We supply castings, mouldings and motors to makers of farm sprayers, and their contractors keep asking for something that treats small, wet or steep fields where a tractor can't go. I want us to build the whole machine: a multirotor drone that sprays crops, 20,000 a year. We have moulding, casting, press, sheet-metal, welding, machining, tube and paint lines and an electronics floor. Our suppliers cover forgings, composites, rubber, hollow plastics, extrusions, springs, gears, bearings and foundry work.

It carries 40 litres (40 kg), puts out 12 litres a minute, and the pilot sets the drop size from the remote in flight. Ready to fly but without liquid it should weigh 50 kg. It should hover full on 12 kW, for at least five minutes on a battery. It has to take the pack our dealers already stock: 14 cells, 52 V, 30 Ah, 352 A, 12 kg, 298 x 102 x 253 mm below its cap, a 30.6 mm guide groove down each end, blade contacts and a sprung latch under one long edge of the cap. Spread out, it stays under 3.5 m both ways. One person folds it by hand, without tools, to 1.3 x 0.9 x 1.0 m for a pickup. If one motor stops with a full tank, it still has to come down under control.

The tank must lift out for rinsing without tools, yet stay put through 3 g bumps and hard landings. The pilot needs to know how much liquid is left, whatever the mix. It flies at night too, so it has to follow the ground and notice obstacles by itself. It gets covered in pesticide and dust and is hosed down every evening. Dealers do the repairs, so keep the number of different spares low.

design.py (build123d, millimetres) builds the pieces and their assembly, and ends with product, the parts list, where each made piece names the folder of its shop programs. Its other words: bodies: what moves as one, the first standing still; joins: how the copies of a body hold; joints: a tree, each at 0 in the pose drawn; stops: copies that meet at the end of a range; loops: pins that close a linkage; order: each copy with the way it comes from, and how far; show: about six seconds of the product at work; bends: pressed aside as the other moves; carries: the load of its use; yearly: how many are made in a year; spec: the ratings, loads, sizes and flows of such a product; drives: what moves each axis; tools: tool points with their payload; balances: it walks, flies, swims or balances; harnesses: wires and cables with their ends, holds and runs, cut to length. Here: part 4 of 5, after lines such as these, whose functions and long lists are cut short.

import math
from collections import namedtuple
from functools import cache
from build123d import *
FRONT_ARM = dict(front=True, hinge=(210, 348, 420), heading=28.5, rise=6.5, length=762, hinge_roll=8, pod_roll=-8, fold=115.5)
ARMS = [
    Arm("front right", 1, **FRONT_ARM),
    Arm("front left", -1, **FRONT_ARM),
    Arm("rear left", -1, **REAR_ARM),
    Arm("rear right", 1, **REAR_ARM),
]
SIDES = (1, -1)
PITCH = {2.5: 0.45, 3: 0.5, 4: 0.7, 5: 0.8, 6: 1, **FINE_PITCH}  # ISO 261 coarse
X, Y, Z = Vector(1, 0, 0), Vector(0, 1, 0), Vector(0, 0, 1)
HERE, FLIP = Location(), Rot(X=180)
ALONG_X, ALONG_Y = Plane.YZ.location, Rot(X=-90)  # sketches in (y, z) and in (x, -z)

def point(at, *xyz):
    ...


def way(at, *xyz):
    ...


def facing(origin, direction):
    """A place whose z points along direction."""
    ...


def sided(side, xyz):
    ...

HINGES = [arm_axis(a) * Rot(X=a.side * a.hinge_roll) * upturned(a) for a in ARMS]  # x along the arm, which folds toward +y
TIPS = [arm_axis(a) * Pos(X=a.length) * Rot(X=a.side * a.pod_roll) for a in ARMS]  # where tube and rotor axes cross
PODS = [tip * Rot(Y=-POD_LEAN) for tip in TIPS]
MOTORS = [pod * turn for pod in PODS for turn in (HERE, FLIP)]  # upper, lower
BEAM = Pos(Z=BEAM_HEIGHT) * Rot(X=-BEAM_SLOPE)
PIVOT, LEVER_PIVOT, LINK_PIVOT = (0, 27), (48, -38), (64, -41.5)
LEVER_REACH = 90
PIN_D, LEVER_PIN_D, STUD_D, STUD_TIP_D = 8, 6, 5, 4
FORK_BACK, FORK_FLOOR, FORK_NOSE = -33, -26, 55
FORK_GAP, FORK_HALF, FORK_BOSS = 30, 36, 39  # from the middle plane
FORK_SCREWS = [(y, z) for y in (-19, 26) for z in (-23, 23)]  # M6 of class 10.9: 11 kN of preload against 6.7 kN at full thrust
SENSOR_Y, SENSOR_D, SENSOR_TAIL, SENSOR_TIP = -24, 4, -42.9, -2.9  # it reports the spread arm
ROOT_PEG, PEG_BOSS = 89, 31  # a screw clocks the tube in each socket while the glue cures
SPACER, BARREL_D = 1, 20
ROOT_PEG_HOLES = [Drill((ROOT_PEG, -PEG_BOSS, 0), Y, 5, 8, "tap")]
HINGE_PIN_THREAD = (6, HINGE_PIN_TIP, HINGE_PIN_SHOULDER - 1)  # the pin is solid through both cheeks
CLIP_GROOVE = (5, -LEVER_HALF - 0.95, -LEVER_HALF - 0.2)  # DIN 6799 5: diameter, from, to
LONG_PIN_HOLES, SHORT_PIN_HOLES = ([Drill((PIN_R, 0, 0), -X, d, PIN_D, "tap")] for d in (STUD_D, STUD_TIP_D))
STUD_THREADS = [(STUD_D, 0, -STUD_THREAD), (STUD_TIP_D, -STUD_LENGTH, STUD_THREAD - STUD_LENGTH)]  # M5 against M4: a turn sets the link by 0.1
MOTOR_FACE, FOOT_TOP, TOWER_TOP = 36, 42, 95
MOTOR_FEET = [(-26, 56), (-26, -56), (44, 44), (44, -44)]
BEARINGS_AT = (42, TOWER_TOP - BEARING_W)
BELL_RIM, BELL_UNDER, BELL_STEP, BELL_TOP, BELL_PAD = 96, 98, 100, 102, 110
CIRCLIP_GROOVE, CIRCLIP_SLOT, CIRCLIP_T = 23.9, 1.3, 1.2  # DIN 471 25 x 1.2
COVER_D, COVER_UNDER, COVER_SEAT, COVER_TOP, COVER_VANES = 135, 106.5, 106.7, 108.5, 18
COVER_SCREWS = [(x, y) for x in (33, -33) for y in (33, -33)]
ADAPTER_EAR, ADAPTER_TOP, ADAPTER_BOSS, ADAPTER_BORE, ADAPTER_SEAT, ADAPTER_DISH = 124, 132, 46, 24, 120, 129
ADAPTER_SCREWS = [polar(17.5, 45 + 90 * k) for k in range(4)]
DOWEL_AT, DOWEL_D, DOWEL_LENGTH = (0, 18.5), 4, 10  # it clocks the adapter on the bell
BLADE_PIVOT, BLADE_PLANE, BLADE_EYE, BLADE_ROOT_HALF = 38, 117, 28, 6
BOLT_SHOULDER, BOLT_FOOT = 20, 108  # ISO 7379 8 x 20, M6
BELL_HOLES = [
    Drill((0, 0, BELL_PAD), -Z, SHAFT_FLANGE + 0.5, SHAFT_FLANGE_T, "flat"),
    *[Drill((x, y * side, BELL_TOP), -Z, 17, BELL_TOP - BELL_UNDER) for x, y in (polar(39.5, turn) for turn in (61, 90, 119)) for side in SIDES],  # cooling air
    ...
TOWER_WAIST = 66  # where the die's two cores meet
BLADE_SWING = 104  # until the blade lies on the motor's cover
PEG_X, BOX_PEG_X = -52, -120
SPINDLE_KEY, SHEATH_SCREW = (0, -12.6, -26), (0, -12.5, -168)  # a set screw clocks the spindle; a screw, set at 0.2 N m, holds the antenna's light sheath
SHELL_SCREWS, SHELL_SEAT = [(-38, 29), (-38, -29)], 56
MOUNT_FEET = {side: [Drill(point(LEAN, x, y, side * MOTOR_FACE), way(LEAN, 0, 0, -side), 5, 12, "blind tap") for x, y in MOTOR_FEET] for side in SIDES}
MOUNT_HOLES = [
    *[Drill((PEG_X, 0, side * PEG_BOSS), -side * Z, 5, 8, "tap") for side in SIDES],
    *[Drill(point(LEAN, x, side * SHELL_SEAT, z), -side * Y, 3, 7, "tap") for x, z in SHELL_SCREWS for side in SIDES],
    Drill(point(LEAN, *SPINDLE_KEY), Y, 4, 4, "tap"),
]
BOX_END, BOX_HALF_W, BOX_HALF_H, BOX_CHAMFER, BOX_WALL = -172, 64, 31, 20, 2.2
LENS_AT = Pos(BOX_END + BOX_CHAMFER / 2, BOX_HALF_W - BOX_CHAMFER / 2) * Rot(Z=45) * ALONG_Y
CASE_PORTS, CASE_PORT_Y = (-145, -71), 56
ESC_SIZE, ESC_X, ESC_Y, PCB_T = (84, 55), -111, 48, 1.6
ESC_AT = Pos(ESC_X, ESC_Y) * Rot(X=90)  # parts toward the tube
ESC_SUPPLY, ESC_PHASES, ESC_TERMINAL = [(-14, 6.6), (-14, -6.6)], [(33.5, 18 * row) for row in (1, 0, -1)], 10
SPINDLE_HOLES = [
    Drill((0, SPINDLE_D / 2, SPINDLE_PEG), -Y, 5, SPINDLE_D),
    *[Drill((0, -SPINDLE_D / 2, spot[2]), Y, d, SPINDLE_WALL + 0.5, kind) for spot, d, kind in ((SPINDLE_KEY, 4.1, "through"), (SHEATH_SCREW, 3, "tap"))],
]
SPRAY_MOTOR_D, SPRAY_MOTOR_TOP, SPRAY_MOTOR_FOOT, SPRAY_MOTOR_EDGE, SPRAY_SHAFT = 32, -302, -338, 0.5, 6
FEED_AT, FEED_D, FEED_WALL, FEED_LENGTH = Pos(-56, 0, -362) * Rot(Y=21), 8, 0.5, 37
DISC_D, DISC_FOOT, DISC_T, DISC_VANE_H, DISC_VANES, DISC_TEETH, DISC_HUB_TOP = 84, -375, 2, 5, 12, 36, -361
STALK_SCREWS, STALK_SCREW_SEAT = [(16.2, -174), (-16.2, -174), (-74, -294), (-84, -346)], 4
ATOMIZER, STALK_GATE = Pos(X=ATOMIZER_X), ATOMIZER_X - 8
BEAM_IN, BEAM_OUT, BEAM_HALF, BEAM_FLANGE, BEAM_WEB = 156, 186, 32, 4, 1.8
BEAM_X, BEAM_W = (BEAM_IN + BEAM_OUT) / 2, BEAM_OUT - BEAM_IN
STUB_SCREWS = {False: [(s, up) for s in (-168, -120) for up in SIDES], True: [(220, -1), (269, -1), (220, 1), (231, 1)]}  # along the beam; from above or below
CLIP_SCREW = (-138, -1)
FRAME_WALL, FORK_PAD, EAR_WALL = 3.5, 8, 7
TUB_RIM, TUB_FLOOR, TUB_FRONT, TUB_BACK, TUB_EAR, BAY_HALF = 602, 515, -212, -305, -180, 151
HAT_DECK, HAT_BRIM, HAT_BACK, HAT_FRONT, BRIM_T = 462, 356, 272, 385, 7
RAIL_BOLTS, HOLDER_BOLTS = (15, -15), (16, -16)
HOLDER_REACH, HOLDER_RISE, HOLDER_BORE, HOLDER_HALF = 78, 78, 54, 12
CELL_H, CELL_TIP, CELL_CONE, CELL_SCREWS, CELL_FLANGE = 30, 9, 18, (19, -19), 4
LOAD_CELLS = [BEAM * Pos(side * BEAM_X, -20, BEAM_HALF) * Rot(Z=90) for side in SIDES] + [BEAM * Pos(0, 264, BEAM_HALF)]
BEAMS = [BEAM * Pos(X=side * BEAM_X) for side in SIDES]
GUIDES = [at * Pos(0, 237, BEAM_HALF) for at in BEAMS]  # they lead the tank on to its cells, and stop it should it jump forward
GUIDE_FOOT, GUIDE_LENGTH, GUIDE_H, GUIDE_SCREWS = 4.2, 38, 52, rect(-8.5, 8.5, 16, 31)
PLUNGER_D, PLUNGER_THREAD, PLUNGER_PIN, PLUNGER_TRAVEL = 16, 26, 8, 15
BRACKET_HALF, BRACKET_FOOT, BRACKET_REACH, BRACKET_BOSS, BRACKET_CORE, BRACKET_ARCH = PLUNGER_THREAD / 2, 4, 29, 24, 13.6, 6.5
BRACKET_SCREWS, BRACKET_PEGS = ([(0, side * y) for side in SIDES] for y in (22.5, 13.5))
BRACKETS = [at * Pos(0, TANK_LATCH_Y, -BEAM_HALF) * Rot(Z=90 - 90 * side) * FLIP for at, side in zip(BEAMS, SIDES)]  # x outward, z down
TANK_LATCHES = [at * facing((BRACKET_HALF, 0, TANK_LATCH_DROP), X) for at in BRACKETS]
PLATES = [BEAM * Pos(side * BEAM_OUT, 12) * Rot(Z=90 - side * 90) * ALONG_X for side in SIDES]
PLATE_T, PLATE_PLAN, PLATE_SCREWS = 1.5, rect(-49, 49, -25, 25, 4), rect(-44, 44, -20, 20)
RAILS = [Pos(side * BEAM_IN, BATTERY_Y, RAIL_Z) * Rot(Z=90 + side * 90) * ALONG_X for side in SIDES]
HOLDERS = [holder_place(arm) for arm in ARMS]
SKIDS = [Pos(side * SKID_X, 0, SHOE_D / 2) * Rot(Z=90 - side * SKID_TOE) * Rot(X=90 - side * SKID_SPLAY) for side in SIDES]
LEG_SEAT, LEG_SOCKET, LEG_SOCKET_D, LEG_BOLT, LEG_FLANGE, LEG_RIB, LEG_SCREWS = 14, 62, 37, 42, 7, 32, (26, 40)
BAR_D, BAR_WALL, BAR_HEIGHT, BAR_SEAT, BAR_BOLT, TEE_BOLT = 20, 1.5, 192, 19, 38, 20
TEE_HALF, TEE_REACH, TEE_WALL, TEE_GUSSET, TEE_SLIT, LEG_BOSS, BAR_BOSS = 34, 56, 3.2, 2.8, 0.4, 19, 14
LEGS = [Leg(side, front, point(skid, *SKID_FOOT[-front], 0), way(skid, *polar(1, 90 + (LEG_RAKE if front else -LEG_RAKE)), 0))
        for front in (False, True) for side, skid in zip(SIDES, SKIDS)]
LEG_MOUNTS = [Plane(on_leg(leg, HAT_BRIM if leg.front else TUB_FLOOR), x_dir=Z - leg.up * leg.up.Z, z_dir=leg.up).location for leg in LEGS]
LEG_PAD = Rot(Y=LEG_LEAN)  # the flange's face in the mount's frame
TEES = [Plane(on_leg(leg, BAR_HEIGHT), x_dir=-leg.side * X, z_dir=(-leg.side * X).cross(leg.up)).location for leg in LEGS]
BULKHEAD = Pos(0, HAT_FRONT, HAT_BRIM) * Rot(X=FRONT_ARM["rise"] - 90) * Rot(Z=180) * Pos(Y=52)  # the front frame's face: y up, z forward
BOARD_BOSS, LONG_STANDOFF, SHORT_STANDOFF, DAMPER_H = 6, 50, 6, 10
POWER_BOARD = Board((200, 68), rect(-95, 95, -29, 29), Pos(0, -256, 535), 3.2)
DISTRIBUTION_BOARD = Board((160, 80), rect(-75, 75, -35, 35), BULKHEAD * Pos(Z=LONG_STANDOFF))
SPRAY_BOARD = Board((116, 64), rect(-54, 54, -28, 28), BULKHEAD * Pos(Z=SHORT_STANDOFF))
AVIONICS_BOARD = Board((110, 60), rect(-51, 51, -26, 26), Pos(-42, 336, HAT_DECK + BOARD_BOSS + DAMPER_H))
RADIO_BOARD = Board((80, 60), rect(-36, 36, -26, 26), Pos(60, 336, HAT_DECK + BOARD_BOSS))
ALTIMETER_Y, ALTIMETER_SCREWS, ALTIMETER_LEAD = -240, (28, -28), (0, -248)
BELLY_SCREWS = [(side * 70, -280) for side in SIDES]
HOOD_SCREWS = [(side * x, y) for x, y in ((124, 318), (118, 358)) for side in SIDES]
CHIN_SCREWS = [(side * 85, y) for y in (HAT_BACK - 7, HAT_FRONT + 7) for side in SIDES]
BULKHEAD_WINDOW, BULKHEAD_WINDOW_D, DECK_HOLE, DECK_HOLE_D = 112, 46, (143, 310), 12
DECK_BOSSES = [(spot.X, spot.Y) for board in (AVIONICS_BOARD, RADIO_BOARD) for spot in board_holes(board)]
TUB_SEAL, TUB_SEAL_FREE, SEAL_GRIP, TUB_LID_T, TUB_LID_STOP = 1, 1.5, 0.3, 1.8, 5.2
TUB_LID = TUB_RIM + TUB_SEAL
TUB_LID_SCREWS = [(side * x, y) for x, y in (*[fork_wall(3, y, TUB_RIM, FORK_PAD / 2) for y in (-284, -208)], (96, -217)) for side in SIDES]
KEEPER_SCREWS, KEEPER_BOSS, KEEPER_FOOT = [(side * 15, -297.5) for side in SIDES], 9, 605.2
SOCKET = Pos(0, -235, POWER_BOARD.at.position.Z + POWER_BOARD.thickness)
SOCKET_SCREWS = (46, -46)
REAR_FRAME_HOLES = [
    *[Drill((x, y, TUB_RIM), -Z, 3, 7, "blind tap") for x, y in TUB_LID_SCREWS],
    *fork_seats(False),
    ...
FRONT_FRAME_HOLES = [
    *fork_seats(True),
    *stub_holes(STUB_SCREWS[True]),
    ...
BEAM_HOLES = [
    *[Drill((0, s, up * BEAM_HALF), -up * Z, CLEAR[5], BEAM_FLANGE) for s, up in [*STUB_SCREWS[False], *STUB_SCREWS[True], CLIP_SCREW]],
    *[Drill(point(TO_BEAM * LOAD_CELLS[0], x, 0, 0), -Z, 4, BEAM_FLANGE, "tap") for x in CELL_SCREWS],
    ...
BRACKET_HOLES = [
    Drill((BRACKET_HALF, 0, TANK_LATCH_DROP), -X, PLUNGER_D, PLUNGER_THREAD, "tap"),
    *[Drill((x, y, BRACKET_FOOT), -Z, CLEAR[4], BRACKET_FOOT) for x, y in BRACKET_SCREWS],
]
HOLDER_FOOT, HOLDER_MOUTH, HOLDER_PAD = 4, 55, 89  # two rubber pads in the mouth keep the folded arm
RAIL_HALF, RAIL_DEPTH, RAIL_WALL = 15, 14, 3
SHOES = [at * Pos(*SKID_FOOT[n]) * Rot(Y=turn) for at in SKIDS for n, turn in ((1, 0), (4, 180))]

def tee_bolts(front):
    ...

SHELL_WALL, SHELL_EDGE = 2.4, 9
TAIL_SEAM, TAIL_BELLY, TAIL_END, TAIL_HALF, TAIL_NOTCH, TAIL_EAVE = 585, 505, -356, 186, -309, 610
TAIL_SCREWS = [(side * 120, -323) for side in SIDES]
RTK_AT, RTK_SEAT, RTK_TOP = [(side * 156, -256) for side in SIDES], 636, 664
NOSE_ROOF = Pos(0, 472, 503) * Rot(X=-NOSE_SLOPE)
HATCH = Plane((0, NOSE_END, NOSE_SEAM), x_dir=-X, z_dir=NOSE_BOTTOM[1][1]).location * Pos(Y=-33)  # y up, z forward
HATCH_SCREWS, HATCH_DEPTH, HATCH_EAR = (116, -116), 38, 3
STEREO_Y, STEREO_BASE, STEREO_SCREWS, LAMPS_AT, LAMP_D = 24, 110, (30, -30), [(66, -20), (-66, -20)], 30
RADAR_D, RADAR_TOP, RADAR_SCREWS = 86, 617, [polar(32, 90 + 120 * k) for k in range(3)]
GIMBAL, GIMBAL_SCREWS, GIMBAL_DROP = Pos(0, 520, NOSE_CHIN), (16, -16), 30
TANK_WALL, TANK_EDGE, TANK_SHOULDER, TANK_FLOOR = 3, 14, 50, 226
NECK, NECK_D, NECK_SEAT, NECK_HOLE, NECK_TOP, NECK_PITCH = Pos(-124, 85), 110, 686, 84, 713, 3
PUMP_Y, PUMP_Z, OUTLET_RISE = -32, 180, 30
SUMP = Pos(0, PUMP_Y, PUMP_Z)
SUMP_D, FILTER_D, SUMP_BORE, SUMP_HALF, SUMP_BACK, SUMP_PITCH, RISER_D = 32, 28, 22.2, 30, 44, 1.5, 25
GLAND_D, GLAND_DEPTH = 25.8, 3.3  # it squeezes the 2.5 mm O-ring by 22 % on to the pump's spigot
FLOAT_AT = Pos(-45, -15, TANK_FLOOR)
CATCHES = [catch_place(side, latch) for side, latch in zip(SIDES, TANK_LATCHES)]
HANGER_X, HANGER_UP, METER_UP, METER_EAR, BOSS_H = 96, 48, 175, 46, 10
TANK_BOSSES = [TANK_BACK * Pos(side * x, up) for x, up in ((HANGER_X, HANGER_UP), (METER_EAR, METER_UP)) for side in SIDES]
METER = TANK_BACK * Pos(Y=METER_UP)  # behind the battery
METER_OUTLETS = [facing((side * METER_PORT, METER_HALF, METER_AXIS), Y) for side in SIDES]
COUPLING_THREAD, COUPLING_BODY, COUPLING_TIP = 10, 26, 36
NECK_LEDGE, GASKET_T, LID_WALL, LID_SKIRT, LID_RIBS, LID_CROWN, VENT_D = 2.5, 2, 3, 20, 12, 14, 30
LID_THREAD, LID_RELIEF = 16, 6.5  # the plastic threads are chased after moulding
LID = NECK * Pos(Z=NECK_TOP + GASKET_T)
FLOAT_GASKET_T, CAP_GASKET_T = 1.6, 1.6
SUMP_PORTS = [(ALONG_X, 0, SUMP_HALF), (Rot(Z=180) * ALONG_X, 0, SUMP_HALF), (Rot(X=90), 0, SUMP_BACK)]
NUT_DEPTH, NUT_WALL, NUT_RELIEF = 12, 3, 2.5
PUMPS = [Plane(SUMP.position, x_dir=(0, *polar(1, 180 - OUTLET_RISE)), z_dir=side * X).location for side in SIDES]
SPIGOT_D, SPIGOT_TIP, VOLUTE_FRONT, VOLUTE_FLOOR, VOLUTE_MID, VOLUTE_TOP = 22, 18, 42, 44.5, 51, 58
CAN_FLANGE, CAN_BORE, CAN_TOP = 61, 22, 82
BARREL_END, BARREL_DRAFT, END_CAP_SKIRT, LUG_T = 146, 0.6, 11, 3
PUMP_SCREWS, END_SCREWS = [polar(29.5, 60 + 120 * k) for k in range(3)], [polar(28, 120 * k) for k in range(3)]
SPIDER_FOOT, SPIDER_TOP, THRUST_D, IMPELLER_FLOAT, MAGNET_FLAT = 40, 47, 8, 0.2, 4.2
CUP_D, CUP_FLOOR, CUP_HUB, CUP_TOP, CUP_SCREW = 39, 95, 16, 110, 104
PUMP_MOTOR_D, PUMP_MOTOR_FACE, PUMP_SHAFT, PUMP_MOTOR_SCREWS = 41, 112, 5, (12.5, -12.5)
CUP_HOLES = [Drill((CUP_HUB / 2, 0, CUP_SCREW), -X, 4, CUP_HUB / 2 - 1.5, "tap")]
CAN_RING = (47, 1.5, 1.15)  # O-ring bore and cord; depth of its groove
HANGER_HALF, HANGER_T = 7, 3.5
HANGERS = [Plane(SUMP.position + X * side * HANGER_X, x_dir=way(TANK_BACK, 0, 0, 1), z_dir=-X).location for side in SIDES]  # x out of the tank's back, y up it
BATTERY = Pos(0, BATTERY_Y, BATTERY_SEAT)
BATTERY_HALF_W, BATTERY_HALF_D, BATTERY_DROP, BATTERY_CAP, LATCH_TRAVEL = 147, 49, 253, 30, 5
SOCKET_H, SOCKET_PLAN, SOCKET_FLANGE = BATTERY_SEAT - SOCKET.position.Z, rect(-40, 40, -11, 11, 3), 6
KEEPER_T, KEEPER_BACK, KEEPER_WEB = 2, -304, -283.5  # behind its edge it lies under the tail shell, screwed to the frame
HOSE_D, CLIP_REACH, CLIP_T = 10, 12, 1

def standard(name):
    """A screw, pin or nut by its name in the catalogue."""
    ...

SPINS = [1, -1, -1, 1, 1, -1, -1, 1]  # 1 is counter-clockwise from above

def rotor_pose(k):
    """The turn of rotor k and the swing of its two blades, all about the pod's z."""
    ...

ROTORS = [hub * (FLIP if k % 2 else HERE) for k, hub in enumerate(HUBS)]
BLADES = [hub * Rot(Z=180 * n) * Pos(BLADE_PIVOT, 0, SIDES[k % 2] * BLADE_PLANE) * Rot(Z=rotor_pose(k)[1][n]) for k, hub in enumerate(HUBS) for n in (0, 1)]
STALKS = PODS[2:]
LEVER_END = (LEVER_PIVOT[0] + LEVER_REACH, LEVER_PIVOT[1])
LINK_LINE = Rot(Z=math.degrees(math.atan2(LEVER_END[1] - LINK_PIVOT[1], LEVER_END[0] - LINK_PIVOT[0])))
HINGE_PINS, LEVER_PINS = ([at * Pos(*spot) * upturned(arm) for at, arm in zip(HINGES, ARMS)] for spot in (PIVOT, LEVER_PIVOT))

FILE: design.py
CONTROLLERS = [tip * turn for tip in TIPS for turn in (HERE, FLIP)]
HOSE_CLIPS = [at * Pos(0, CLIP_SCREW[0], -BEAM_HALF) * Rot(Z=90 - 90 * side) * FLIP for at, side in zip(BEAMS, SIDES)]
STEREO = HATCH * Pos(0, STEREO_Y, HATCH_DEPTH - SHELL_WALL)
FILTER = SUMP * SUMP_PORTS[2][0]


def each(frames, *places):
    return [frame * place for frame in frames for place in places]


def spots(points, z):
    return [Pos(x, y, z) for x, y in points]


def across(xs, z):
    return [Pos(x, 0, z) for x in xs]


PLACES = {
    "Rear frame": [HERE],
    "Front frame": [HERE],
    "Side beam": BEAMS,
    "Hose clip": HOSE_CLIPS,
    "Clip screw": each(HOSE_CLIPS, Pos(Z=2 * CLIP_T)),
    "Beam screw": each(BEAMS, *[facing((0, s, up * BEAM_HALF), up * Z) for screws in STUB_SCREWS.values() for s, up in screws]),
    "Battery rail": RAILS,
    "Rail bolt": each(RAILS, *[Pos(0, y, -BEAM_W) * FLIP for y in RAIL_BOLTS]),
    "Rail nut": each(RAILS, *[Pos(0, y, RAIL_WALL) for y in RAIL_BOLTS]),
    "Deck grommet": [Pos(sided(side, (*DECK_HOLE, HAT_DECK))) for side in SIDES],
    "Arm holder": HOLDERS,
    "Holder pad": each(HOLDERS, *[facing((HOLDER_PAD, HOLDER_RISE + side * HOLDER_MOUTH / 2, 0), side * Y) for side in SIDES]),
    "Holder sleeve": [facing(point(at, -BEAM_W * (arm.side < 0), y, 0), -X) for at, arm in zip(HOLDERS, ARMS) for y in HOLDER_BOLTS],
    "Holder bolt": each(HOLDERS, *[facing((-BEAM_W, y, 0), -X) for y in HOLDER_BOLTS]),
    "Holder nut": each(HOLDERS, *[facing((HOLDER_FOOT, y, 0), X) for y in HOLDER_BOLTS]),
    "Tank guide": GUIDES,
    "Guide screw": each(GUIDES, *spots(GUIDE_SCREWS, GUIDE_FOOT)),
    "Latch bracket": BRACKETS,
    "Bracket screw": each(BRACKETS, *spots(BRACKET_SCREWS, BRACKET_FOOT)),
    "Tank latch body": TANK_LATCHES,
    "Tank latch": TANK_LATCHES,
    "Type plate": PLATES,
    "Plate screw": each(PLATES, *spots(PLATE_SCREWS, PLATE_T)),
    "Load cell": LOAD_CELLS,
    "Cell screw": each(LOAD_CELLS, *across(CELL_SCREWS, CELL_FLANGE)),
    # landing gear
    "Right skid": SKIDS[:1],
    "Left skid": SKIDS[1:],
    "Skid shoe": SHOES,
    "Leg mount": LEG_MOUNTS,
    "Leg screw": each(LEG_MOUNTS, *[LEG_PAD * Pos(-back, 0, -LEG_FLANGE) * FLIP for back in LEG_SCREWS]),
    "Leg bolt": each(LEG_MOUNTS, facing((0, LEG_BOSS - 2.5, -LEG_BOLT), Y)),
    "Leg nut": each(LEG_MOUNTS, facing((0, 2.5 - LEG_BOSS, -LEG_BOLT), -Y)),
    "Rear tee": TEES[:2],
    "Rear tee cap": TEES[:2],
    "Front tee": TEES[2:],
    "Front tee cap": TEES[2:],
    "Rear crossbar": [TEES[0] * Pos(X=TEES[0].position.X)],
    "Front crossbar": [TEES[2] * Pos(X=TEES[2].position.X)],
    "Tee bolt": [at * Pos(tee_bolts(leg.front)[0][0] + Z * LEG_BOSS) for at, leg in zip(TEES, LEGS)],
    "Tee nut": [at * Pos(tee_bolts(leg.front)[0][0] - Z * LEG_BOSS) * FLIP for at, leg in zip(TEES, LEGS)],
    "Bar bolt": each(TEES, Pos(BAR_BOLT, 0, BAR_BOSS)),
    "Bar nut": each(TEES, Pos(BAR_BOLT, 0, -BAR_BOSS) * FLIP),
    # hinges
    "Hinge fork": HINGES,
    "Fork screw": each(HINGES, *[facing((FORK_FLOOR, y, z), X) for y, z in FORK_SCREWS]),
    "Arm sensor": each(HINGES, Pos(Y=SENSOR_Y) * ALONG_X),
    "Latch pad": HINGES,
    "Arm root": HINGES,
    "Root screw": each(HINGES, facing((ROOT_PEG, -PEG_BOSS, 0), -Y)),
    "Hinge spacer": each(HINGE_PINS, Pos(Z=FORK_GAP - SPACER), Pos(Z=-FORK_GAP)),
    "Hinge pin": HINGE_PINS,
    "Hinge nut": each(HINGE_PINS, Pos(Z=-FORK_BOSS) * FLIP),
    "Lock lever": each(HINGES, Pos(*LEVER_PIVOT)),
    "Lever pin": LEVER_PINS,
    "Lever clip": each(LEVER_PINS, Pos(Z=CLIP_GROOVE[1]) * Rot(Z=180)),
    "Long latch pin": each(HINGES, Pos(*LEVER_END) * LINK_LINE),
    "Short latch pin": each(HINGES, Pos(*LINK_PIVOT) * LINK_LINE),
    "Latch stud": each(HINGES, Pos(*LEVER_END) * LINK_LINE * facing((PIN_D / 2, 0, 0), X)),
    # arms
    "Front tube": TIPS[:2],
    "Rear tube": TIPS[2:],
    "Slot edging": CONTROLLERS,
    "Motor mount": TIPS,
    "Peg screw": each(CONTROLLERS, Pos(PEG_X, 0, PEG_BOSS)),
    "Spindle": PODS,
    "Spindle screw": each(PODS, facing(SPINDLE_KEY, -Y)),
    "Left pod shell": PODS,
    "Right pod shell": PODS,
    "Pod screw": each(PODS, *[facing((x, side * (SHELL_SEAT + 1.8), z), side * Y) for side in SIDES for x, z in SHELL_SCREWS]),
    "Controller case": CONTROLLERS,
    "Controller potting": CONTROLLERS,
    "Controller board": each(CONTROLLERS, ESC_AT),
    "Controller terminal": each(CONTROLLERS, *each([ESC_AT], *spots(ESC_SUPPLY + ESC_PHASES, PCB_T))),
    "Controller cover": CONTROLLERS,
    "Controller screw": each(CONTROLLERS, *[Pos(x, side * CASE_PORT_Y, BOX_HALF_H) for x in CASE_PORTS for side in SIDES]),
    "Lamp lens": each(CONTROLLERS, LENS_AT),
    # motors and rotors
    "Motor base": MOTORS,
    "Motor screw": each(MOTORS, *spots(MOTOR_FEET, FOOT_TOP)),
    "Stator": MOTORS,
    "Bearing outer ring": each(MOTORS, *[Pos(Z=z) for z in BEARINGS_AT]),
    "Bearing inner ring": each(ROTORS, *[Pos(Z=z) for z in BEARINGS_AT]),
    "Bearing spacer": ROTORS,
    "Bell": ROTORS,
    "Magnet rotor": ROTORS,
    "Motor shaft": ROTORS,
    "Circlip": each(ROTORS, Pos(Z=BEARINGS_AT[0] - CIRCLIP_SLOT + 0.05)),
    "Motor cover": ROTORS,
    "Cover screw": each(ROTORS, *spots(COVER_SCREWS, COVER_SEAT)),
    "Adapter dowel": each(ROTORS, Pos(*DOWEL_AT, BELL_PAD - DOWEL_LENGTH / 2)),
    "Blade adapter": ROTORS,
    "Adapter screw": each(ROTORS, *spots(ADAPTER_SCREWS, ADAPTER_SEAT)),
    "Blade bolt": each(ROTORS, *across((BLADE_PIVOT, -BLADE_PIVOT), BOLT_FOOT)),
    "Blade washer": each(ROTORS, *[at for z in (BELL_PAD, ADAPTER_EAR - SPACER) for at in across((BLADE_PIVOT, -BLADE_PIVOT), z)]),
    "CCW blade": [at for k, at in enumerate(BLADES) if SPINS[k // 2] > 0],
    "CW blade": [at for k, at in enumerate(BLADES) if SPINS[k // 2] < 0],
    "Hub cap": each(ROTORS[::2], Pos(Z=ADAPTER_DISH)),
    # atomizers and link antennas
    "Antenna sheath": PODS[:2],
    "Sheath screw": each(PODS[:2], facing(SHEATH_SCREW, -Y)),
    "Link antenna": PODS[:2],
    "Stalk body": STALKS,
    "Stalk lid": STALKS,
    "Stalk screw": each(STALKS, *[facing((x, -STALK_SCREW_SEAT, z), -Y) for x, z in STALK_SCREWS]),
    "Feed pipe": each(STALKS, FEED_AT),
    "Check valve": each(STALKS, FEED_AT),
    "Spray motor": each(STALKS, ATOMIZER),
    "Spray motor shaft": each(STALKS, ATOMIZER),
    "Spray disc": each(STALKS, ATOMIZER),
    "Disc ring": each(STALKS, ATOMIZER),
    "Disc screw": each(STALKS, ATOMIZER * Pos(Z=DISC_FOOT) * FLIP),
    # tank and pumps
    "Tank": [HERE],
    "Filler neck": [NECK * Pos(Z=NECK_SEAT)],
    "Filler strainer": [NECK * Pos(Z=NECK_SEAT + NECK_LEDGE)],
    "Lid gasket": [LID],
    "Tank lid": [LID],
    "Vent cap": [LID * Pos(Z=LID_CROWN)],
    "Vent valve": [LID * Pos(Z=LID_CROWN)],
    "Tank boss": TANK_BOSSES,
    "Tank catch": CATCHES,
    "Boss screw": [at * Pos(Z=BOSS_H + t) for at, t in zip(TANK_BOSSES, (HANGER_T, HANGER_T, 2.5, 2.5))],
    "Float switch": [FLOAT_AT],
    "Float gasket": [FLOAT_AT * Pos(Z=TANK_WALL + FLOAT_GASKET_T)],
    "Float nut": [FLOAT_AT * FLIP],
    "Flow meter": [METER],
    "Hose coupling": each([METER], *METER_OUTLETS),
    "Tank outlet": [Pos(0, PUMP_Y, TANK_FLOOR)],
    "Sump tee": [SUMP],
    "Outlet strainer": each(PUMPS, Pos(Z=SPIGOT_TIP)),
    "Cap gasket": [FILTER * Pos(Z=SUMP_BACK + CAP_GASKET_T)],
    "Filter cap": [FILTER * Pos(Z=SUMP_BACK + CAP_GASKET_T)],
    "Union ring": each(PUMPS, Pos(Z=SUMP_HALF - GLAND_DEPTH / 2)),
    "Union nut": each(PUMPS, Pos(Z=SUMP_HALF)),
    "Pump housing": PUMPS,
    "Pump can": PUMPS,
    "Can ring": each(PUMPS, Pos(Z=VOLUTE_TOP + CAN_RING[2] / 2)),
    "Pump spindle": PUMPS,
    "Thrust washer": each(PUMPS, Pos(Z=SPIDER_TOP)),
    "Impeller": PUMPS,
    "Inner magnet": PUMPS,
    "Outer magnet": PUMPS,
    "Magnet cup": PUMPS,
    "Cup screw": each(PUMPS, facing((CUP_HUB / 2, 0, CUP_SCREW), X)),
    "Pump motor": PUMPS,
    "Pump motor bell": PUMPS,
    "Pump motor screw": each(PUMPS, *across(PUMP_MOTOR_SCREWS, BARREL_END + LUG_T)),
    "Pump barrel": PUMPS,
    "Pump screw": each(PUMPS, *spots(PUMP_SCREWS, CAN_FLANGE + LUG_T)),
    "Pump end cap": PUMPS,
    "End cap screw": each(PUMPS, *spots(END_SCREWS, BARREL_END + LUG_T)),
    "Pump hanger": HANGERS,
    # electrics
    "Battery": [BATTERY],
    "Battery latch": [BATTERY],
    "Battery socket": [SOCKET],
    "Socket screw": each([SOCKET], *across(SOCKET_SCREWS, SOCKET_FLANGE)),
    "Power cover": [HERE],
    "Power gasket": [HERE],
    "Power cover screw": spots(TUB_LID_SCREWS, TUB_LID + TUB_LID_T),
    "Latch keeper": [HERE],
    "Keeper screw": spots(KEEPER_SCREWS, KEEPER_FOOT + KEEPER_T),
    "Power board": [POWER_BOARD.at],
    "Spray board": [SPRAY_BOARD.at],
    "Distribution board": [DISTRIBUTION_BOARD.at],
    "Avionics board": [AVIONICS_BOARD.at],
    "Radio board": [RADIO_BOARD.at],
    "Board screw": [b.at * at for b in (POWER_BOARD, SPRAY_BOARD, DISTRIBUTION_BOARD, AVIONICS_BOARD, RADIO_BOARD) for at in spots(b.holes, b.thickness)],
    "Board damper": spots(DECK_BOSSES[:4], HAT_DECK + BOARD_BOSS),
    "Short standoff": each([BULKHEAD], *spots(SPRAY_BOARD.holes, 0)),
    "Long standoff": each([BULKHEAD], *spots(DISTRIBUTION_BOARD.holes, 0)),
    # shells and sensors
    "Tail top shell": [HERE],
    "Tail bottom shell": [HERE],
    "Tail screw": [at * FLIP for at in spots(TAIL_SCREWS, TAIL_SEAM - SHELL_WALL)],
    "Belly screw": [at * FLIP for at in spots(BELLY_SCREWS, TUB_FLOOR - SHELL_WALL)],
    "RTK antenna": spots(RTK_AT, RTK_SEAT),
    "Antenna nut": [at * FLIP for at in spots(RTK_AT, RTK_SEAT - SHELL_WALL)],
    "Altimeter": [Pos(0, ALTIMETER_Y, TUB_FLOOR)],
    "Altimeter screw": [Pos(x, ALTIMETER_Y, TUB_FLOOR + FRAME_WALL) for x in ALTIMETER_SCREWS],
    "Nose top shell": [HERE],
    "Hood gasket": [HERE],
    "Nose bottom shell": [HERE],
    "Hood screw": spots(HOOD_SCREWS, HAT_DECK + SHELL_WALL),
    "Chin screw": [at * FLIP for at in spots(CHIN_SCREWS, HAT_BRIM - SHELL_WALL)],
    "Front cover": [HATCH],
    "Front cover screw": each([HATCH], *across(HATCH_SCREWS, HATCH_EAR)),
    "Headlamp": each([HATCH], *spots(LAMPS_AT, HATCH_DEPTH - SHELL_WALL)),
    "Stereo camera": [STEREO],
    "Stereo screw": each([STEREO], *across(STEREO_SCREWS, SHELL_WALL)),
    "Radar": [NOSE_ROOF],
    "Radar screw": [NOSE_ROOF * at * FLIP for at in spots(RADAR_SCREWS, -SHELL_WALL)],
    "Gimbal": [GIMBAL],
    "Camera": [GIMBAL * Pos(Z=-GIMBAL_DROP)],
    "Gimbal screw": each([GIMBAL], *across(GIMBAL_SCREWS, SHELL_WALL)),
}


def copies(*names):
    return [f"{name}-{k + 1}" for name in names for k in range(len(PLACES[name]))]


def share(k, of, *names):
    """The copies that belong to the k-th of so many like groups."""
    return [copy for name in names for n, copy in enumerate(copies(name)) if n * of // len(PLACES[name]) == k]


def one(name, k=0):
    return f"{name}-{k + 1}"


TUBES = copies("Front tube", "Rear tube")
BLADE_COPIES = [one("CCW blade" if SPINS[k] > 0 else "CW blade", 2 * SPINS[:k].count(SPINS[k]) + n) for k in range(8) for n in (0, 1)]

# ---------------------------------------------------------------- bill of materials


def thread(male, d, start, end, pitch=None):
    return {"male": male, "d": d, "pitch": pitch or PITCH[d], "from": list(start), "to": list(end)}


def tapped(*tables):
    return [thread(False, h.d, h.at, Vector(h.at) + h.along * h.depth) for table in tables for h in table if "tap" in h.kind]


def bores(d, points, z0, z1):
    return [thread(False, d, (x, y, z0), (x, y, z1)) for x, y in points]


def on_x(xs):
    return [(x, 0) for x in xs]


def unit(name, material, finish, grams, **more):
    return {"bought": name, "material": material, "finish": finish, "grams": grams, **more}


MADE = {
    ("aluminium A380", "black paint"): ["Rear frame", "Front frame", "Hinge fork", "Arm root", "Lock lever", "Leg mount", "Motor mount", "Motor base", "Pump end cap", "Latch bracket"],
    ("aluminium 6061-T6", "black anodised"): ["Side beam", "Right skid", "Left skid", "Rear crossbar", "Front crossbar", "Bell", "Blade adapter", "Spindle"],
    ("aluminium 6063-T6", "black anodised"): ["Controller case"],
    ("aluminium 5052-H32", "black anodised"): ["Type plate"],
    ("stainless steel 304", "stainless steel"): ["Hinge pin", "Lever pin", "Long latch pin", "Short latch pin", "Latch stud", "Latch keeper"],  # the pins from cold-drawn wire
    ("stainless steel 316", "stainless steel"): ["Feed pipe"],
    ("stainless steel 420", "stainless steel"): ["Motor shaft"],
    ("free-cutting steel 11SMnPb30", "zinc steel"): ["Magnet cup"],
    ("PA6-GF30", "white plastic"): ["CCW blade", "CW blade"],  # glass-filled nylon
    ("PA6-GF30", "black plastic"): ["Arm holder", "Tank guide", "Battery rail", "Rear tee", "Rear tee cap", "Front tee", "Front tee cap", "Motor cover", "Stalk body", "Stalk lid", "Pump hanger"],
    ("ASA", "#26272a plastic"): ["Left pod shell", "Right pod shell", "Antenna sheath", "Power cover"],
    ("ASA", "#4a4c50 plastic"): ["Controller cover"],
    ("ASA", "#a9b0ba plastic"): ["Tail top shell", "Tail bottom shell", "Nose top shell", "Nose bottom shell", "Front cover"],
    ("TPE", "black rubber"): ["Hub cap"],
    ("PC", "clear"): ["Lamp lens"],
    ("acetal (POM)", "#45c4e0 plastic"): ["Spray disc", "Disc ring"],
    ("HDPE", "#e4e8e4 plastic"): ["Tank", "Tank boss", "Tank catch", "Filler neck"],
    ("HDPE", "black plastic"): ["Sump tee", "Tank outlet"],
    ("foam", "black rubber"): ["Power gasket", "Hood gasket"],
    ("rubber", "black rubber"): ["Latch pad"],  # polyurethane of 90 Shore A
    ("PP", "#3a3b3d plastic"): ["Tank lid"],
    ("PP", "black plastic"): ["Vent cap"],
    ("PP-GF30", "black plastic"): ["Union nut", "Filter cap", "Pump housing", "Pump can", "Impeller", "Pump barrel"],
    ("FR4", "green"): ["Controller board", "Power board", "Spray board", "Distribution board", "Avionics board", "Radio board"],
}
STANDARD = {  # screws into metal threads are set with thread locker
    "ISO7380 M5x12": ["Clip screw"],
    "ISO7380 M5x10": ["Beam screw"],
    "ISO4762 M4x40": ["Rail bolt", "Leg bolt"],
    "ISO7380 M4x40": ["Holder bolt"],
    "ISO4762 M4x45": ["Tee bolt"],
    "ISO4762 M4x35": ["Bar bolt"],
    "ISO10511 M4": ["Rail nut", "Holder nut", "Leg nut", "Tee nut", "Bar nut"],
    "ISO10511 M6": ["Hinge nut"],
    "ISO4762 M4x8": ["Cell screw", "Bracket screw"],
    "ISO7380 M4x8": ["Guide screw"],
    "ISO4762 M4x16": ["Socket screw"],
    "ISO4762 M6x16": ["Leg screw"],
    "ISO4762 M5x16": ["Motor screw"],
    "ISO7380 M5x8": ["Peg screw", "Root screw"],
    "ISO7380 M3x4": ["Plate screw"],
    "ISO7380 M3x5": ["Sheath screw"],
    "ISO7380 M3x8": ["Pod screw", "Power cover screw", "Cover screw", "Disc screw", "Pump motor screw", "Stereo screw", "Gimbal screw"],
    "ISO7380 M3x6": ["Board screw"],
    "ISO4762 M4x20": ["Adapter screw"],
    "ISO4762 M4x10": ["Belly screw", "Altimeter screw", "Hood screw", "Chin screw", "Radar screw", "Keeper screw"],
    "TAPPING 2.9x9.5": ["Controller screw", "Boss screw", "End cap screw", "Tail screw", "Front cover screw"],
    "TAPPING 2.9x13": ["Stalk screw", "Pump screw"],
    "ISO4026 M4x6": ["Cup screw"],
    "ISO4026 M4x5": ["Spindle screw"],
    "ISO2338 4x10": ["Adapter dowel"],
    "ISO4035 M8": ["Antenna nut", "Float nut"],
}

MADE_THREADS = {
    "Rear frame": tapped(REAR_FRAME_HOLES),
    "Front frame": tapped(FRONT_FRAME_HOLES),
    "Side beam": tapped(BEAM_HOLES),
    "Latch bracket": tapped(BRACKET_HOLES),
    "Motor mount": tapped(*MOUNT_FEET.values(), MOUNT_HOLES),
    "Bell": tapped(BELL_HOLES),
    "Spindle": tapped(SPINDLE_HOLES),
    "Arm root": tapped(ROOT_PEG_HOLES),
    "Hinge pin": [thread(True, HINGE_PIN_THREAD[0], *[(0, 0, z) for z in HINGE_PIN_THREAD[1:]])],
    "Long latch pin": tapped(LONG_PIN_HOLES),
    "Short latch pin": tapped(SHORT_PIN_HOLES),
    "Latch stud": [thread(True, d, (0, 0, start), (0, 0, end)) for d, start, end in STUD_THREADS],
    "Magnet cup": tapped(CUP_HOLES),
    "Filler neck": [thread(True, NECK_D, (0, 0, NECK_TOP - NECK_SEAT), (0, 0, NECK_TOP - NECK_SEAT - LID_THREAD), NECK_PITCH)],
    "Tank lid": [thread(False, NECK_D, (0, 0, -LID_THREAD), (0, 0, -LID_RELIEF), NECK_PITCH)],
    "Sump tee": [thread(True, d, point(at, 0, 0, end), point(at, 0, 0, end - NUT_DEPTH), SUMP_PITCH) for d, (at, _, end) in zip((SUMP_D, SUMP_D, FILTER_D), SUMP_PORTS)],
    "Union nut": [thread(False, SUMP_D, (0, 0, -NUT_DEPTH), (0, 0, 0), SUMP_PITCH)],
    "Filter cap": [thread(False, FILTER_D, (0, 0, -NUT_DEPTH), (0, 0, 0), SUMP_PITCH)],
}
BATTERY_PACK = "lithium battery pack 14S 52.22 V 30 Ah with protection, thermistors, fuse, power switch and sprung latch"
INDEX_PLUNGER = "long-stroke index plunger M16x1.5, pin 8, travel 15, sprung 10 to 30 N, with rest position, stainless"
LIFT_MOTOR = "frameless outrunner motor, wound stator 100 x 33 and 42-magnet rotor, 48 KV, 52 V 4000 W"
SPRAY_MOTOR = "sealed brushless motor 32 x 36 with CAN driver, 52 V 120 W"
PUMP_MOTOR = "brushless outrunner motor 3515, 180 KV, 52 V 120 W"
GIMBAL_CAMERA = "12 megapixel camera on a one-axis gimbal motor, 12 V 4 W"
PIECES = {
    **{name: {"folder": name.lower().replace(" ", "_"), "material": material, "finish": finish, **({"threads": MADE_THREADS[name]} if name in MADE_THREADS else {})}
       for (material, finish), names in MADE.items() for name in names},
    **{name: {"bought": size, "finish": "stainless steel"} for size, names in STANDARD.items() for name in names},
    "Fork screw": {"bought": "ISO4762 M6x16 10.9", "finish": "zinc steel"},
    "Lever clip": {"bought": "DIN6799 5"},
    "Holder pad": {"bought": "FOOT 10x3"},
    "Bearing outer ring": {"bought": "BEARING 6805"},
    "Bearing inner ring": {"bought": "BEARING 6805"},
    "Union ring": {"bought": "ORING 22x2.5", "material": "rubber FKM"},
    "Can ring": {"bought": "ORING 47x1.5", "material": "rubber FKM"},
    "Circlip": unit("shaft circlip DIN 471 25 x 1.2, groove 23.9 x 1.3", "spring steel", "blackened spring steel", 1.8, flexible=True),
    "Blade bolt": unit("shoulder screw 8 x 20, M6, ISO 7379, 12.9, zinc flake coated", "alloy steel 12.9", "zinc flake steel", 15, threads=[thread(True, 6, (0, 0, -2.6), (0, 0, -11))]),
    "Blade washer": unit("PTFE washer 8.2 x 26 x 1", "PTFE", "white plastic", 1),
    "Holder sleeve": unit("aluminium distance sleeve 4.3 x 7 x 28.2", "aluminium", "aluminium", 1.8),
    "Bearing spacer": unit("aluminium distance sleeve 25.2 x 28 x 39", "aluminium", "aluminium", 12),
    "Board damper": unit("silicone gel damper post M3, 8 x 10, for 15 g", "silicone and brass", "grey plastic", 1.5,
                         threads=[thread(True, 3, (0, 0, 0), (0, 0, -6)), *bores(3, [(0, 0)], DAMPER_H, DAMPER_H - 5)]),
    "Hinge spacer": unit("PTFE washer 8.2 x 16 x 1", "PTFE", "black plastic", 0.3),
    "Front tube": unit("roll-wrapped carbon fibre tube 50 x 46 x 720 with an outer ply of glass, slotted", "carbon fibre composite", "#2b2c30 plastic", 325),
    "Rear tube": unit("roll-wrapped carbon fibre tube 50 x 46 x 696 with an outer ply of glass, slotted", "carbon fibre composite", "#2b2c30 plastic", 310),
    "Slot edging": unit("edge trim for 2 mm sheet, 110 long", "rubber EPDM", "black rubber", 0.4, flexible=True),
    "Skid shoe": unit("rubber hose 28 x 32, 110 long", "rubber EPDM", "#3f6fb5 plastic", 24, flexible=True),
    "Hose clip": unit("nylon P-clip 10 mm, 12 wide, M5, black", "PA6", "black plastic", 1, flexible=True),
    "Stator": unit(LIFT_MOTOR, "copper on silicon steel", "copper", 880),
    "Magnet rotor": unit(LIFT_MOTOR, "steel and neodymium", "black paint", 400),
    "Controller potting": unit("two-part silicone potting compound, 2 W/m K", "silicone", "grey plastic", 55),
    "Controller terminal": unit("board terminal M4, 10 x 10, 85 A, with solder pins and its screw", "brass", "nickel", 5),
    "Arm sensor": unit("inductive proximity switch 4 x 40, 1.5 mm on all metals, 12 V", "stainless steel", "stainless steel", 4),
    "Spray motor": unit(SPRAY_MOTOR, "aluminium and copper", "black anodised", 96),
    "Spray motor shaft": unit(SPRAY_MOTOR, "stainless steel", "stainless steel", 14, threads=bores(3, [(0, 0)], DISC_FOOT + DISC_T, DISC_FOOT + DISC_T + 9)),
    "Pump motor": unit(PUMP_MOTOR, "copper on silicon steel", "copper", 95, threads=bores(3, on_x(PUMP_MOTOR_SCREWS), BARREL_END, BARREL_END - 6)),
    "Pump motor bell": unit(PUMP_MOTOR, "aluminium and steel", "grey anodised", 60),
    "Pump spindle": unit("alumina pin 4 x 42", "ceramic", "white plastic", 2),
    "Thrust washer": unit("alumina washer 4.2 x 8 x 1", "ceramic", "white plastic", 0.15),
    "Inner magnet": unit("four-pole ferrite ring magnet 20 x 10 x 14, D bore", "ferrite", "dark grey paint", 16),
    "Outer magnet": unit("four-pole neodymium ring magnet 36 x 28 x 14", "neodymium", "nickel", 42),
    "Filler strainer": unit("filler strainer basket 98 x 50, 50 mesh", "PP", "black plastic", 25),
    "Outlet strainer": unit("strainer thimble 20 x 19, 50 mesh, with rubber collar", "stainless steel 316", "stainless steel", 2),
    "Lid gasket": unit("flat gasket 98 x 107 x 2.5", "rubber FKM", "black rubber", 7),
    "Float switch": unit("reed float switch, M8 stem", "PP", "black plastic", 10, threads=[thread(True, 8, (0, 0, TANK_WALL), (0, 0, -8), 1.25)]),
    "Float gasket": unit("flat gasket 8 x 16 x 2", "rubber FKM", "black rubber", 0.6),
    "Cap gasket": unit("flat gasket 18 x 28 x 2", "rubber FKM", "black rubber", 1),
    "Vent valve": unit("umbrella valve 15 mm, opening at 2 mbar", "rubber FKM", "black rubber", 0.3, flexible=True),
    "Deck grommet": unit("push-in cable grommet, bore 8, for a 12 mm hole in 3.5 mm", "rubber EPDM", "black rubber", 0.8, flexible=True),
    # The full tank stands 0.05 bar above the spray discs, and a still impeller doesn't shut the way.
    "Check valve": unit("anti-drip check valve 11 x 23, for 8 mm pipe and hose, FKM seals, opening at 0.15 bar", "PP", "black plastic", 3),
    "Hose coupling": unit("quick coupling with shut-off in both halves, M10 x 1 to 8 mm barb, FKM seals", "PP", "black plastic", 10,
                          threads=[thread(False, COUPLING_THREAD, (0, 0, 0), (0, 0, 10), 1)]),
    "Flow meter": unit("two-channel electromagnetic flow meter, 12 V, 0.25 to 20 l/min", "PP", "black plastic", 150,
                       threads=[thread(True, COUPLING_THREAD, at.position, point(at, 0, 0, 10), 1) for at in METER_OUTLETS]),
    "Load cell": unit("button load cell 50 kg with flange, coned load plate and amplifier, 5 V", "aluminium", "black anodised", 35),
    "Tank latch body": unit(INDEX_PLUNGER, "stainless steel", "stainless steel", 35,  # set with thread locker
                            threads=[thread(True, PLUNGER_D, (0, 0, -1), (0, 0, -PLUNGER_THREAD))]),
    "Tank latch": unit(INDEX_PLUNGER, "stainless steel pin with a PA6 knob", "black plastic", 38),
    "Battery": unit(BATTERY_PACK, "lithium cells in a case", "#55585e plastic", 11985),
    "Battery latch": unit(BATTERY_PACK, "PA6", "black plastic", 15),
    "Battery socket": unit("blade battery socket 60 V 400 A, with guide pins, screw flange and board pins", "PBT and copper", "black plastic", 160),
    "RTK antenna": unit("active GNSS antenna 43 x 28, M8 stud", "ASA", "#a9b0ba plastic", 30, threads=[thread(True, 8, (0, 0, 0), (0, 0, -8), 1.25)]),
    "Link antenna": unit("2.4 GHz sleeve dipole 6.6 x 52 with a bung for 15 mm tube, on coax", "brass and TPE", "black plastic", 6),
    "Radar": unit("all-round phased-array radar 24 GHz, 12 V 12 W", "ASA", "#a9b0ba plastic", 420, threads=bores(4, RADAR_SCREWS, 0, 10)),
    "Altimeter": unit("downward and backward radar 24 GHz, 12 V 4 W", "ASA", "#6a6e75 plastic", 160, threads=bores(4, on_x(ALTIMETER_SCREWS), 0, -9)),
    "Stereo camera": unit("stereo camera module, 90 x 106 degrees, 12 V 3 W", "aluminium", "black anodised", 80, threads=bores(3, on_x(STEREO_SCREWS), 0, -8)),
    "Headlamp": unit("LED spot lamp 30 mm, 12 V 3 W", "aluminium and PC", "chrome", 22),
    "Gimbal": unit(GIMBAL_CAMERA, "aluminium", "dark grey paint", 45, threads=bores(3, on_x(GIMBAL_SCREWS), 0, -7)),
    "Camera": unit(GIMBAL_CAMERA, "aluminium", "black paint", 40),
    **{name: unit(f"board post M3, {n} long, with a 6 mm stud and 5 mm of inside thread", "brass", "brass", 0.21 * n,
                  threads=[thread(True, 3, (0, 0, 0), (0, 0, -6)), *bores(3, [(0, 0)], n, n - 5)])
       for name, n in (("Short standoff", SHORT_STANDOFF), ("Long standoff", LONG_STANDOFF))},
}
PIECES["Impeller"]["set"] = True


def fastener(name):
    return standard(PIECES[name]["bought"])


# ---------------------------------------------------------------- motion

ROTOR_NAMES = [f"{arm.name} {level}" for arm in ARMS for level in ("upper", "lower")]
SIDE_NAMES = ("right", "left")
STOWED = {True: (12, 12), False: (0, 0)}  # front or rear arm: how far the upper and lower blades point outward of the tube
ASIDE = {True: (30, 12), False: (180, 180)}  # the same, while the other arm of that side swings past


def link_turn(fold):
    """The link's turn in the lever when the arm is folded so far."""
    link, pivot = math.dist(LEVER_END, LINK_PIVOT), Vector(*PIVOT)
    span = (pivot + (Vector(*LINK_PIVOT) - pivot).rotate(Axis.Z, fold) - Vector(*LEVER_PIVOT)).length
    return round(math.degrees(math.acos((LEVER_REACH**2 + link**2 - span**2) / (2 * LEVER_REACH * link))) + LINK_LINE.orientation.Z, 2)


def stowed_blades(k, pose=STOWED):
    """Joint values that lay arm k's four blades together in pairs."""
    values = {}
    for n, outward in zip((2 * k, 2 * k + 1), pose[ARMS[k].front]):
        turn, swings = rotor_pose(n)
        values[f"{ROTOR_NAMES[n]} rotor"] = SPINS[n] * (90 - turn) % 360 + SPINS[n] * outward * ARMS[k].side * (-1 if ARMS[k].front else 1)
        values.update({f"{ROTOR_NAMES[n]} blade {b + 1}": side * 90 - swings[b] for b, side in enumerate(SIDES)})
    return values


def folded_before(k):
    """A rear arm folds over the front arm of its side."""
    front = {} if ARMS[k].front else {f"{ARMS[3 - k].name} latch": link_turn(FRONT_ARM["fold"])}
    return {**stowed_blades(3 - k, ASIDE), **front, **stowed_blades(k)}


BODIES, JOINTS, LOOPS, STOPS, DRIVES = {"frame": []}, [], [], [], []


def joint(name, on, members, at, axis=Z, kind="hinge", **more):
    BODIES[name] = members
    JOINTS.append({"name": name, "type": kind, "on": on, "moves": name, "at": at.position, "axis": way(at, *axis), **more})


def drive(name, by, rated, peak, rpm):
    DRIVES.append({"joint": name, "by": by, "rated": rated, "peak": peak, "speed": 6 * rpm, "brake": False})


for k, arm in enumerate(ARMS):
    fold, lever, latch = (f"{arm.name} {what}" for what in ("arm", "lever", "latch"))
    members = [TUBES[k], *share(k, 4, "Arm root", "Root screw", "Slot edging", "Motor mount", "Peg screw", "Spindle", "Spindle screw", "Left pod shell", "Right pod shell", "Pod screw", "Controller case",
                                "Controller potting", "Controller board", "Controller terminal", "Controller cover", "Controller screw", "Lamp lens",
                                "Motor base", "Motor screw", "Stator", "Bearing outer ring")]
    members += share(k, 2, "Antenna sheath", "Sheath screw", "Link antenna") if arm.front else share(k - 2, 2, "Stalk body", "Stalk lid", "Stalk screw", "Feed pipe", "Check valve", "Spray motor")
    # Lever, link and arm are one four-bar chain; only the link's angle rises steadily from locked to folded, so it leads.
    joint(lever, "frame", [one("Lock lever", k)], HINGES[k] * Pos(*LEVER_PIVOT))
    joint(latch, lever, share(k, 4, "Long latch pin", "Short latch pin", "Latch stud"), HINGES[k] * Pos(*LEVER_END), -Z, range=[0, link_turn(arm.fold)], after=folded_before(k))
    joint(fold, "frame", members, HINGES[k] * Pos(*PIVOT), range=[-0.5, arm.fold])
    LOOPS.append({"between": [latch, fold], "at": point(HINGES[k], *LINK_PIVOT, 0), "axis": way(HINGES[k], *Z)})
    STOPS += [{"joint": latch, "at": 0, "between": [one("Lock lever", k), TUBES[k]]}, {"joint": latch, "at": link_turn(arm.fold), "between": [TUBES[k], one("Arm holder", k)]}]
    for n in (2 * k, 2 * k + 1):
        rotor = f"{ROTOR_NAMES[n]} rotor"
        members = share(n, 8, "Bell", "Magnet rotor", "Motor shaft", "Bearing inner ring", "Circlip", "Motor cover", "Cover screw", "Blade adapter", "Adapter screw",
                        "Bearing spacer", "Adapter dowel", "Blade bolt", "Blade washer") + ([] if n % 2 else [one("Hub cap", k)])
        joint(rotor, fold, members, PODS[k] * Pos(Z=SIDES[n % 2] * TOWER_WAIST), SPINS[n] * Z)
        drive(rotor, [one("Stator", n), one("Magnet rotor", n)], 15, 18, 2500)  # 0.2 N m an ampere, 90 A at most; 90 kg hover at 1400 rpm and 8 N m
        for b, swing in enumerate(rotor_pose(n)[1]):
            joint(f"{ROTOR_NAMES[n]} blade {b + 1}", rotor, [BLADE_COPIES[2 * n + b]], BLADES[2 * n + b], range=[-BLADE_SWING - swing, BLADE_SWING - swing],
                  holds_by=[one("Blade washer", 4 * n + b), BLADE_COPIES[2 * n + b]])  # the washers are picked in steps of 0.05 so that the blade drags
    if not arm.front:
        name = f"{arm.name} atomizer"
        joint(name, fold, share(k - 2, 2, "Spray motor shaft", "Spray disc", "Disc ring", "Disc screw"), PODS[k] * ATOMIZER * Pos(Z=SPRAY_MOTOR_FOOT), -Z)
        drive(name, share(k - 2, 2, "Spray motor", "Spray motor shaft"), 0.1, 0.12, 11500)  # 5400 rpm at 6 litres a minute: drops of 0.2 mm
for k, side in enumerate(SIDE_NAMES):
    members = share(k, 2, "Pump motor bell", "Magnet cup", "Cup screw", "Outer magnet", "Inner magnet", "Impeller")
    joint(f"{side} pump", "frame", members, PUMPS[k] * Pos(Z=PUMP_MOTOR_FACE), -Z)  # the vanes run toward the outlet
    drive(f"{side} pump", share(k, 2, "Pump motor", "Pump motor bell"), 0.1, 0.13, 8000)
joint("camera tilt", "frame", ["Camera-1"], PLACES["Camera"][0], X, range=[-90, 30])
drive("camera tilt", ["Gimbal-1", "Camera-1"], 0.03, 0.05, 15)
joint("lid", "frame", copies("Tank lid", "Vent cap", "Vent valve", "Lid gasket"), LID, kind="screw", pitch=NECK_PITCH, range=[0, 2160], comes_out=True)
joint("battery", "frame", ["Battery-1"], BATTERY, kind="slide", range=[0, 300], comes_out=True, holds_by="hand", after={"battery latch": LATCH_TRAVEL})
joint("battery latch", "battery", ["Battery latch-1"], BATTERY * Pos(0, -100, 18), Y, kind="slide", range=[0, LATCH_TRAVEL], holds_by=["Battery latch-1", "Battery-1"])
for k, side in enumerate(SIDE_NAMES):
    joint(f"{side} tank latch", "frame", [one("Tank latch", k)], TANK_LATCHES[k], kind="slide", range=[0, PLUNGER_TRAVEL], holds_by=share(k, 2, "Tank latch", "Tank latch body"))


def joined(first, second, how):
    """Joins the copies of two pieces in turn; the more numerous share the others evenly."""
    a, b = (copies(names) if isinstance(names, str) else names for names in (first, second))
    count = max(len(a), len(b))
    return [[a[k * len(a) // count], b[k * len(b) // count], how] for k in range(count)]


JOINS = [
    *joined("Arm root", TUBES, "glue"),
    *joined("Motor mount", TUBES, "glue"),
    *joined("Slot edging", TUBES, "glue"),
    *joined("Spindle", "Motor mount", "glue"),
    *joined("Arm sensor", "Hinge fork", "glue"),
    *joined("Latch pad", "Hinge fork", "glue"),
    *joined("Latch stud", "Long latch pin", "glue"),  # thread locker, once the latch's force is set
    *joined("Skid shoe", copies("Right skid", "Left skid"), "glue"),
    *joined("Stator", "Motor base", "glue"),
    *joined("Circlip", "Motor shaft", "snap"),
    *joined("Lever clip", "Lever pin", "snap"),
    *joined("Bearing outer ring", "Motor base", "press"),
    *joined("Bearing inner ring", "Motor shaft", "press"),
    *joined("Motor shaft", "Bell", "press"),
    *joined("Adapter dowel", "Bell", "press"),
    *joined("Magnet rotor", "Bell", "glue"),
    *joined("Hub cap", copies("Blade adapter")[::2], "press"),
    *joined("Controller terminal", "Controller board", "solder"),
    *joined("Controller potting", "Controller case", "glue"),
    *joined("Controller potting", "Controller board", "glue"),
    *joined("Power gasket", "Power cover", "glue"),
    *joined("Hood gasket", "Front frame", "glue"),
    *joined("Lamp lens", copies("Controller cover")[1::2], "glue"),
    *joined("Holder pad", "Arm holder", "glue"),
    *joined("Link antenna", copies("Spindle")[:2], "glue"),
    *joined("Check valve", "Feed pipe", "press"),
    *joined("Stalk body", "Feed pipe", "glue"),
    *joined("Filler neck", "Tank", "weld"),  # the plastics are spin-welded, the disc ring by ultrasound
    *joined("Disc ring", "Spray disc", "weld"),
    *joined("Tank boss", "Tank", "weld"),
    *joined("Tank catch", "Tank", "weld"),
    *joined("Tank outlet", "Tank", "weld"),
    *joined("Sump tee", "Tank outlet", "weld"),  # socket fusion
    *joined("Outlet strainer", "Pump housing", "press"),
    *joined("Tank", "Load cell", "rests"),
    *joined("Filler strainer", "Filler neck", "rests"),
    *joined("Vent cap", "Tank lid", "weld"),
    *joined("Lid gasket", "Tank lid", "press"),
    *joined("Cap gasket", "Filter cap", "press"),
    *joined("Vent valve", "Vent cap", "snap"),
    *joined("Deck grommet", "Front frame", "snap"),
    *joined("Pump spindle", "Pump can", "press"),
    *joined("Impeller", "Inner magnet", "stake"),  # the flat drives; the staked rim holds it on its shoulder
    *joined("Outer magnet", "Magnet cup", "glue"),
    *joined("Inner magnet", "Outer magnet", "magnet"),  # two bodies that turn together through the can's wall and never touch
    *joined("Battery socket", "Power board", "solder"),  # the pack's own sprung contacts close on its blades
    *joined("Headlamp", "Front cover", "glue"),
]

# ---------------------------------------------------------------- order of assembly


def put(what, at=None, direction=Z, travel=60, **more):
    """One step: the copies come along direction, as seen in the frame at."""
    step = {"put": [what] if isinstance(what, str) else what, **more}
    return step if at is None else {**step, "from": way(at, *direction), "travel": travel}


def screwed(name, k=0, of=1, travel=50):
    """Steps for fasteners, each along its own axis."""
    steps = {}
    for copy in share(k, of, name):
        at = PLACES[name][copies(name).index(copy)]
        steps.setdefault(tuple(round(v, 3) for v in way(at, *Z)), put([], at, Z, travel))["put"].append(copy)
    return list(steps.values())


def group(name, steps, at, direction=Z, travel=80):
    return [{"group": name, "steps": steps}, put(f"@{name}", at, direction, travel)]


def skid_steps(k):
    tube = one(("Right skid", "Left skid")[k])
    steps = [put(tube), *[put(shoe, along=tube) for shoe in share(k, 2, "Skid shoe")]]
    for n, tee_name in ((k, "Rear tee"), (k + 2, "Front tee")):
        steps += [put(one(tee_name, k), TEES[n]), put(one(f"{tee_name} cap", k), TEES[n], -Z), *screwed("Tee bolt", n, 4), *screwed("Tee nut", n, 4),
                  put(one("Leg mount", n), LEG_MOUNTS[n]), *screwed("Leg bolt", n, 4), *screwed("Leg nut", n, 4)]
    return steps


def motor_steps(n):
    at = MOTORS[n]
    inner, outer = (share(2 * n + b, 16, "Bearing outer ring", "Bearing inner ring") for b in (0, 1))
    rotor = [put(one("Bell", n)), put(one("Motor shaft", n), at, Z, 80), put(one("Magnet rotor", n), at, -Z)]
    return [
        put(one("Motor base", n)),
        put(inner, at, -Z, 20), put(one("Bearing spacer", n), at), put(outer, at, Z, 20),  # the spacer passes the press's force from ring to ring, not through the balls
        put(one("Stator", n), at),
        *group(f"{ROTOR_NAMES[n]} bell", rotor, at),
        put(one("Circlip", n), at, -Z, 15),
    ]


def arm_steps(k):
    tip = TIPS[k]
    steps = [put(TUBES[k]), put(one("Arm root", k), tip, -X, 100), *screwed("Root screw", k, 4), put(one("Motor mount", k), tip, X, 80), *screwed("Peg screw", k, 4),
             put(one("Spindle", k), PODS[k], -Z), *screwed("Spindle screw", k, 4, 12)]
    for n in (2 * k, 2 * k + 1):
        at = MOTORS[n]
        steps.append(put(one("Slot edging", n), CONTROLLERS[n], Y, 20))
        steps += [*group(f"{ROTOR_NAMES[n]} motor", motor_steps(n), at, Z, 170), *screwed("Motor screw", n, 8, 90), put(one("Motor cover", n), at, Z, 100),
                  *screwed("Cover screw", n, 8), *screwed("Adapter dowel", n, 8), put(one("Blade adapter", n), at, Z, 100), *screwed("Adapter screw", n, 8)]
    return [*steps, put(one("Short latch pin", k), HINGES[k])]


def controller_steps(n):
    """Potted on the bench, and wired while it is held off the arm."""
    board = [put(one("Controller board", n)), *screwed("Controller terminal", n, 8)]
    steps = [put(one("Controller case", n)), *group(f"{ROTOR_NAMES[n]} bridge", board, CONTROLLERS[n], Z, 70), put(one("Controller potting", n), in_place="poured")]
    return group(f"{ROTOR_NAMES[n]} controller", steps, CONTROLLERS[n], Y)


def pod_steps(k):
    """Shells and covers close over the wiring."""
    tip, name = TIPS[k], f"{ARMS[k].name} lower cover"
    lower = [put(one("Controller cover", 2 * k + 1)), put(share(k, 4, "Lamp lens"), tip)]
    return [put(one("Left pod shell", k), PODS[k], Y, 90), put(one("Right pod shell", k), PODS[k], -Y, 90), *screwed("Pod screw", k, 4),
            {"group": name, "steps": lower}, put(f"@{name}", path=[way(tip, 0, 0, -45), way(tip, -220, 0, 0)]),
            put(one("Controller cover", 2 * k), tip), *screwed("Controller screw", k, 4)]


def hinge_steps(k):
    at = HINGES[k]
    return [
        *group(f"{ARMS[k].name} arm", arm_steps(k), at, X),
        put(share(k, 4, "Hinge spacer"), at, Y, 25),
        *screwed("Hinge pin", k, 4, 90), *screwed("Hinge nut", k, 4, 14),
        put(one("Lock lever", k), at, -Y, 30), *screwed("Lever pin", k, 4), put(one("Lever clip", k), at, X, 12),
        put(one("Long latch pin", k), at), *screwed("Latch stud", k, 4, 130),
    ]


def propeller_steps(n):
    washers = share(n, 8, "Blade washer")
    return [*[put(what, BLADES[2 * n + b], X, 70) for b in (0, 1) for what in (washers[b::2], BLADE_COPIES[2 * n + b])], *screwed("Blade bolt", n, 8)]


def stalk_steps(k):
    at = STALKS[k]
    disc = [put(one("Spray disc", k)), put(one("Disc ring", k), at)]
    feed = [put(one("Feed pipe", k)), *screwed("Check valve", k, 2)]
    return [put(one("Stalk body", k), at, Y), put(share(k, 2, "Spray motor", "Spray motor shaft"), at, -Y), *group(f"feed {k + 1}", feed, at, -Y),
            *group(f"disc {k + 1}", disc, at, -Z, 30), *screwed("Disc screw", k, 2)]


def pump_steps(k):
    at = PUMPS[k]
    motor = [put(share(k, 2, "Pump motor", "Pump motor bell")), put(one("Magnet cup", k), at, -Z), *screwed("Cup screw", k, 2), put(one("Outer magnet", k), at, -Z),
             put(one("Pump end cap", k), at), *screwed("Pump motor screw", k, 2)]
    return [
        put(one("Pump can", k)), put(one("Pump spindle", k), at, -Z),
        *group(f"impeller {k + 1}", [put(one("Impeller", k)), put(one("Inner magnet", k), at)], at, -Z),
        put(share(k, 2, "Thrust washer", "Can ring"), at, -Z), put(one("Pump housing", k), at, -Z), put(one("Pump barrel", k), at), *screwed("Pump screw", k, 2, 100),
        put(one("Pump hanger", k), at), *group(f"pump motor {k + 1}", motor, at, Z, 90), *screwed("End cap screw", k, 2),
        put(one("Union nut", k), at, -Z), put(one("Union ring", k), at, -Z), put(one("Outlet strainer", k), at, -Z),
    ]


GEAR_STEPS = [*skid_steps(0), put(copies("Rear crossbar", "Front crossbar"), HERE, -X), *group("left skid", skid_steps(1), HERE, -X), *screwed("Bar bolt"), *screwed("Bar nut")]
TANK_STEPS = [
    put("Tank-1"), put("Filler neck-1", HERE), *screwed("Tank boss"), *screwed("Tank catch"), put("Tank outlet-1", HERE, -Z), put("Sump tee-1", HERE, -Z),
    *group("sump cap", [put("Filter cap-1"), put("Cap gasket-1", FILTER, -Z)], FILTER),
    {"group": "float", "steps": [put("Float switch-1"), put("Float gasket-1", HERE, -Z)]},
    put("@float", path=[Z * 200, NECK.position - FLOAT_AT.position + Z * TANK_FLOOR, Z * 320]), *screwed("Float nut"),  # drawn in through the neck by its lead
    *[step for k in (0, 1) for step in group(f"{SIDE_NAMES[k]} pump", pump_steps(k), PUMPS[k])],
    *group("meter", [put("Flow meter-1"), *screwed("Hose coupling")], METER), *screwed("Boss screw"),
]
ORDER = [
    put("Rear frame-1"), put(copies("Side beam"), BEAM, Y, 120), put("Front frame-1", BEAM, Y, 120), *screwed("Beam screw"),
    put(copies("Hose clip"), BEAM, -Z), *screwed("Clip screw"), *screwed("Deck grommet"), put("Hood gasket-1", HERE),
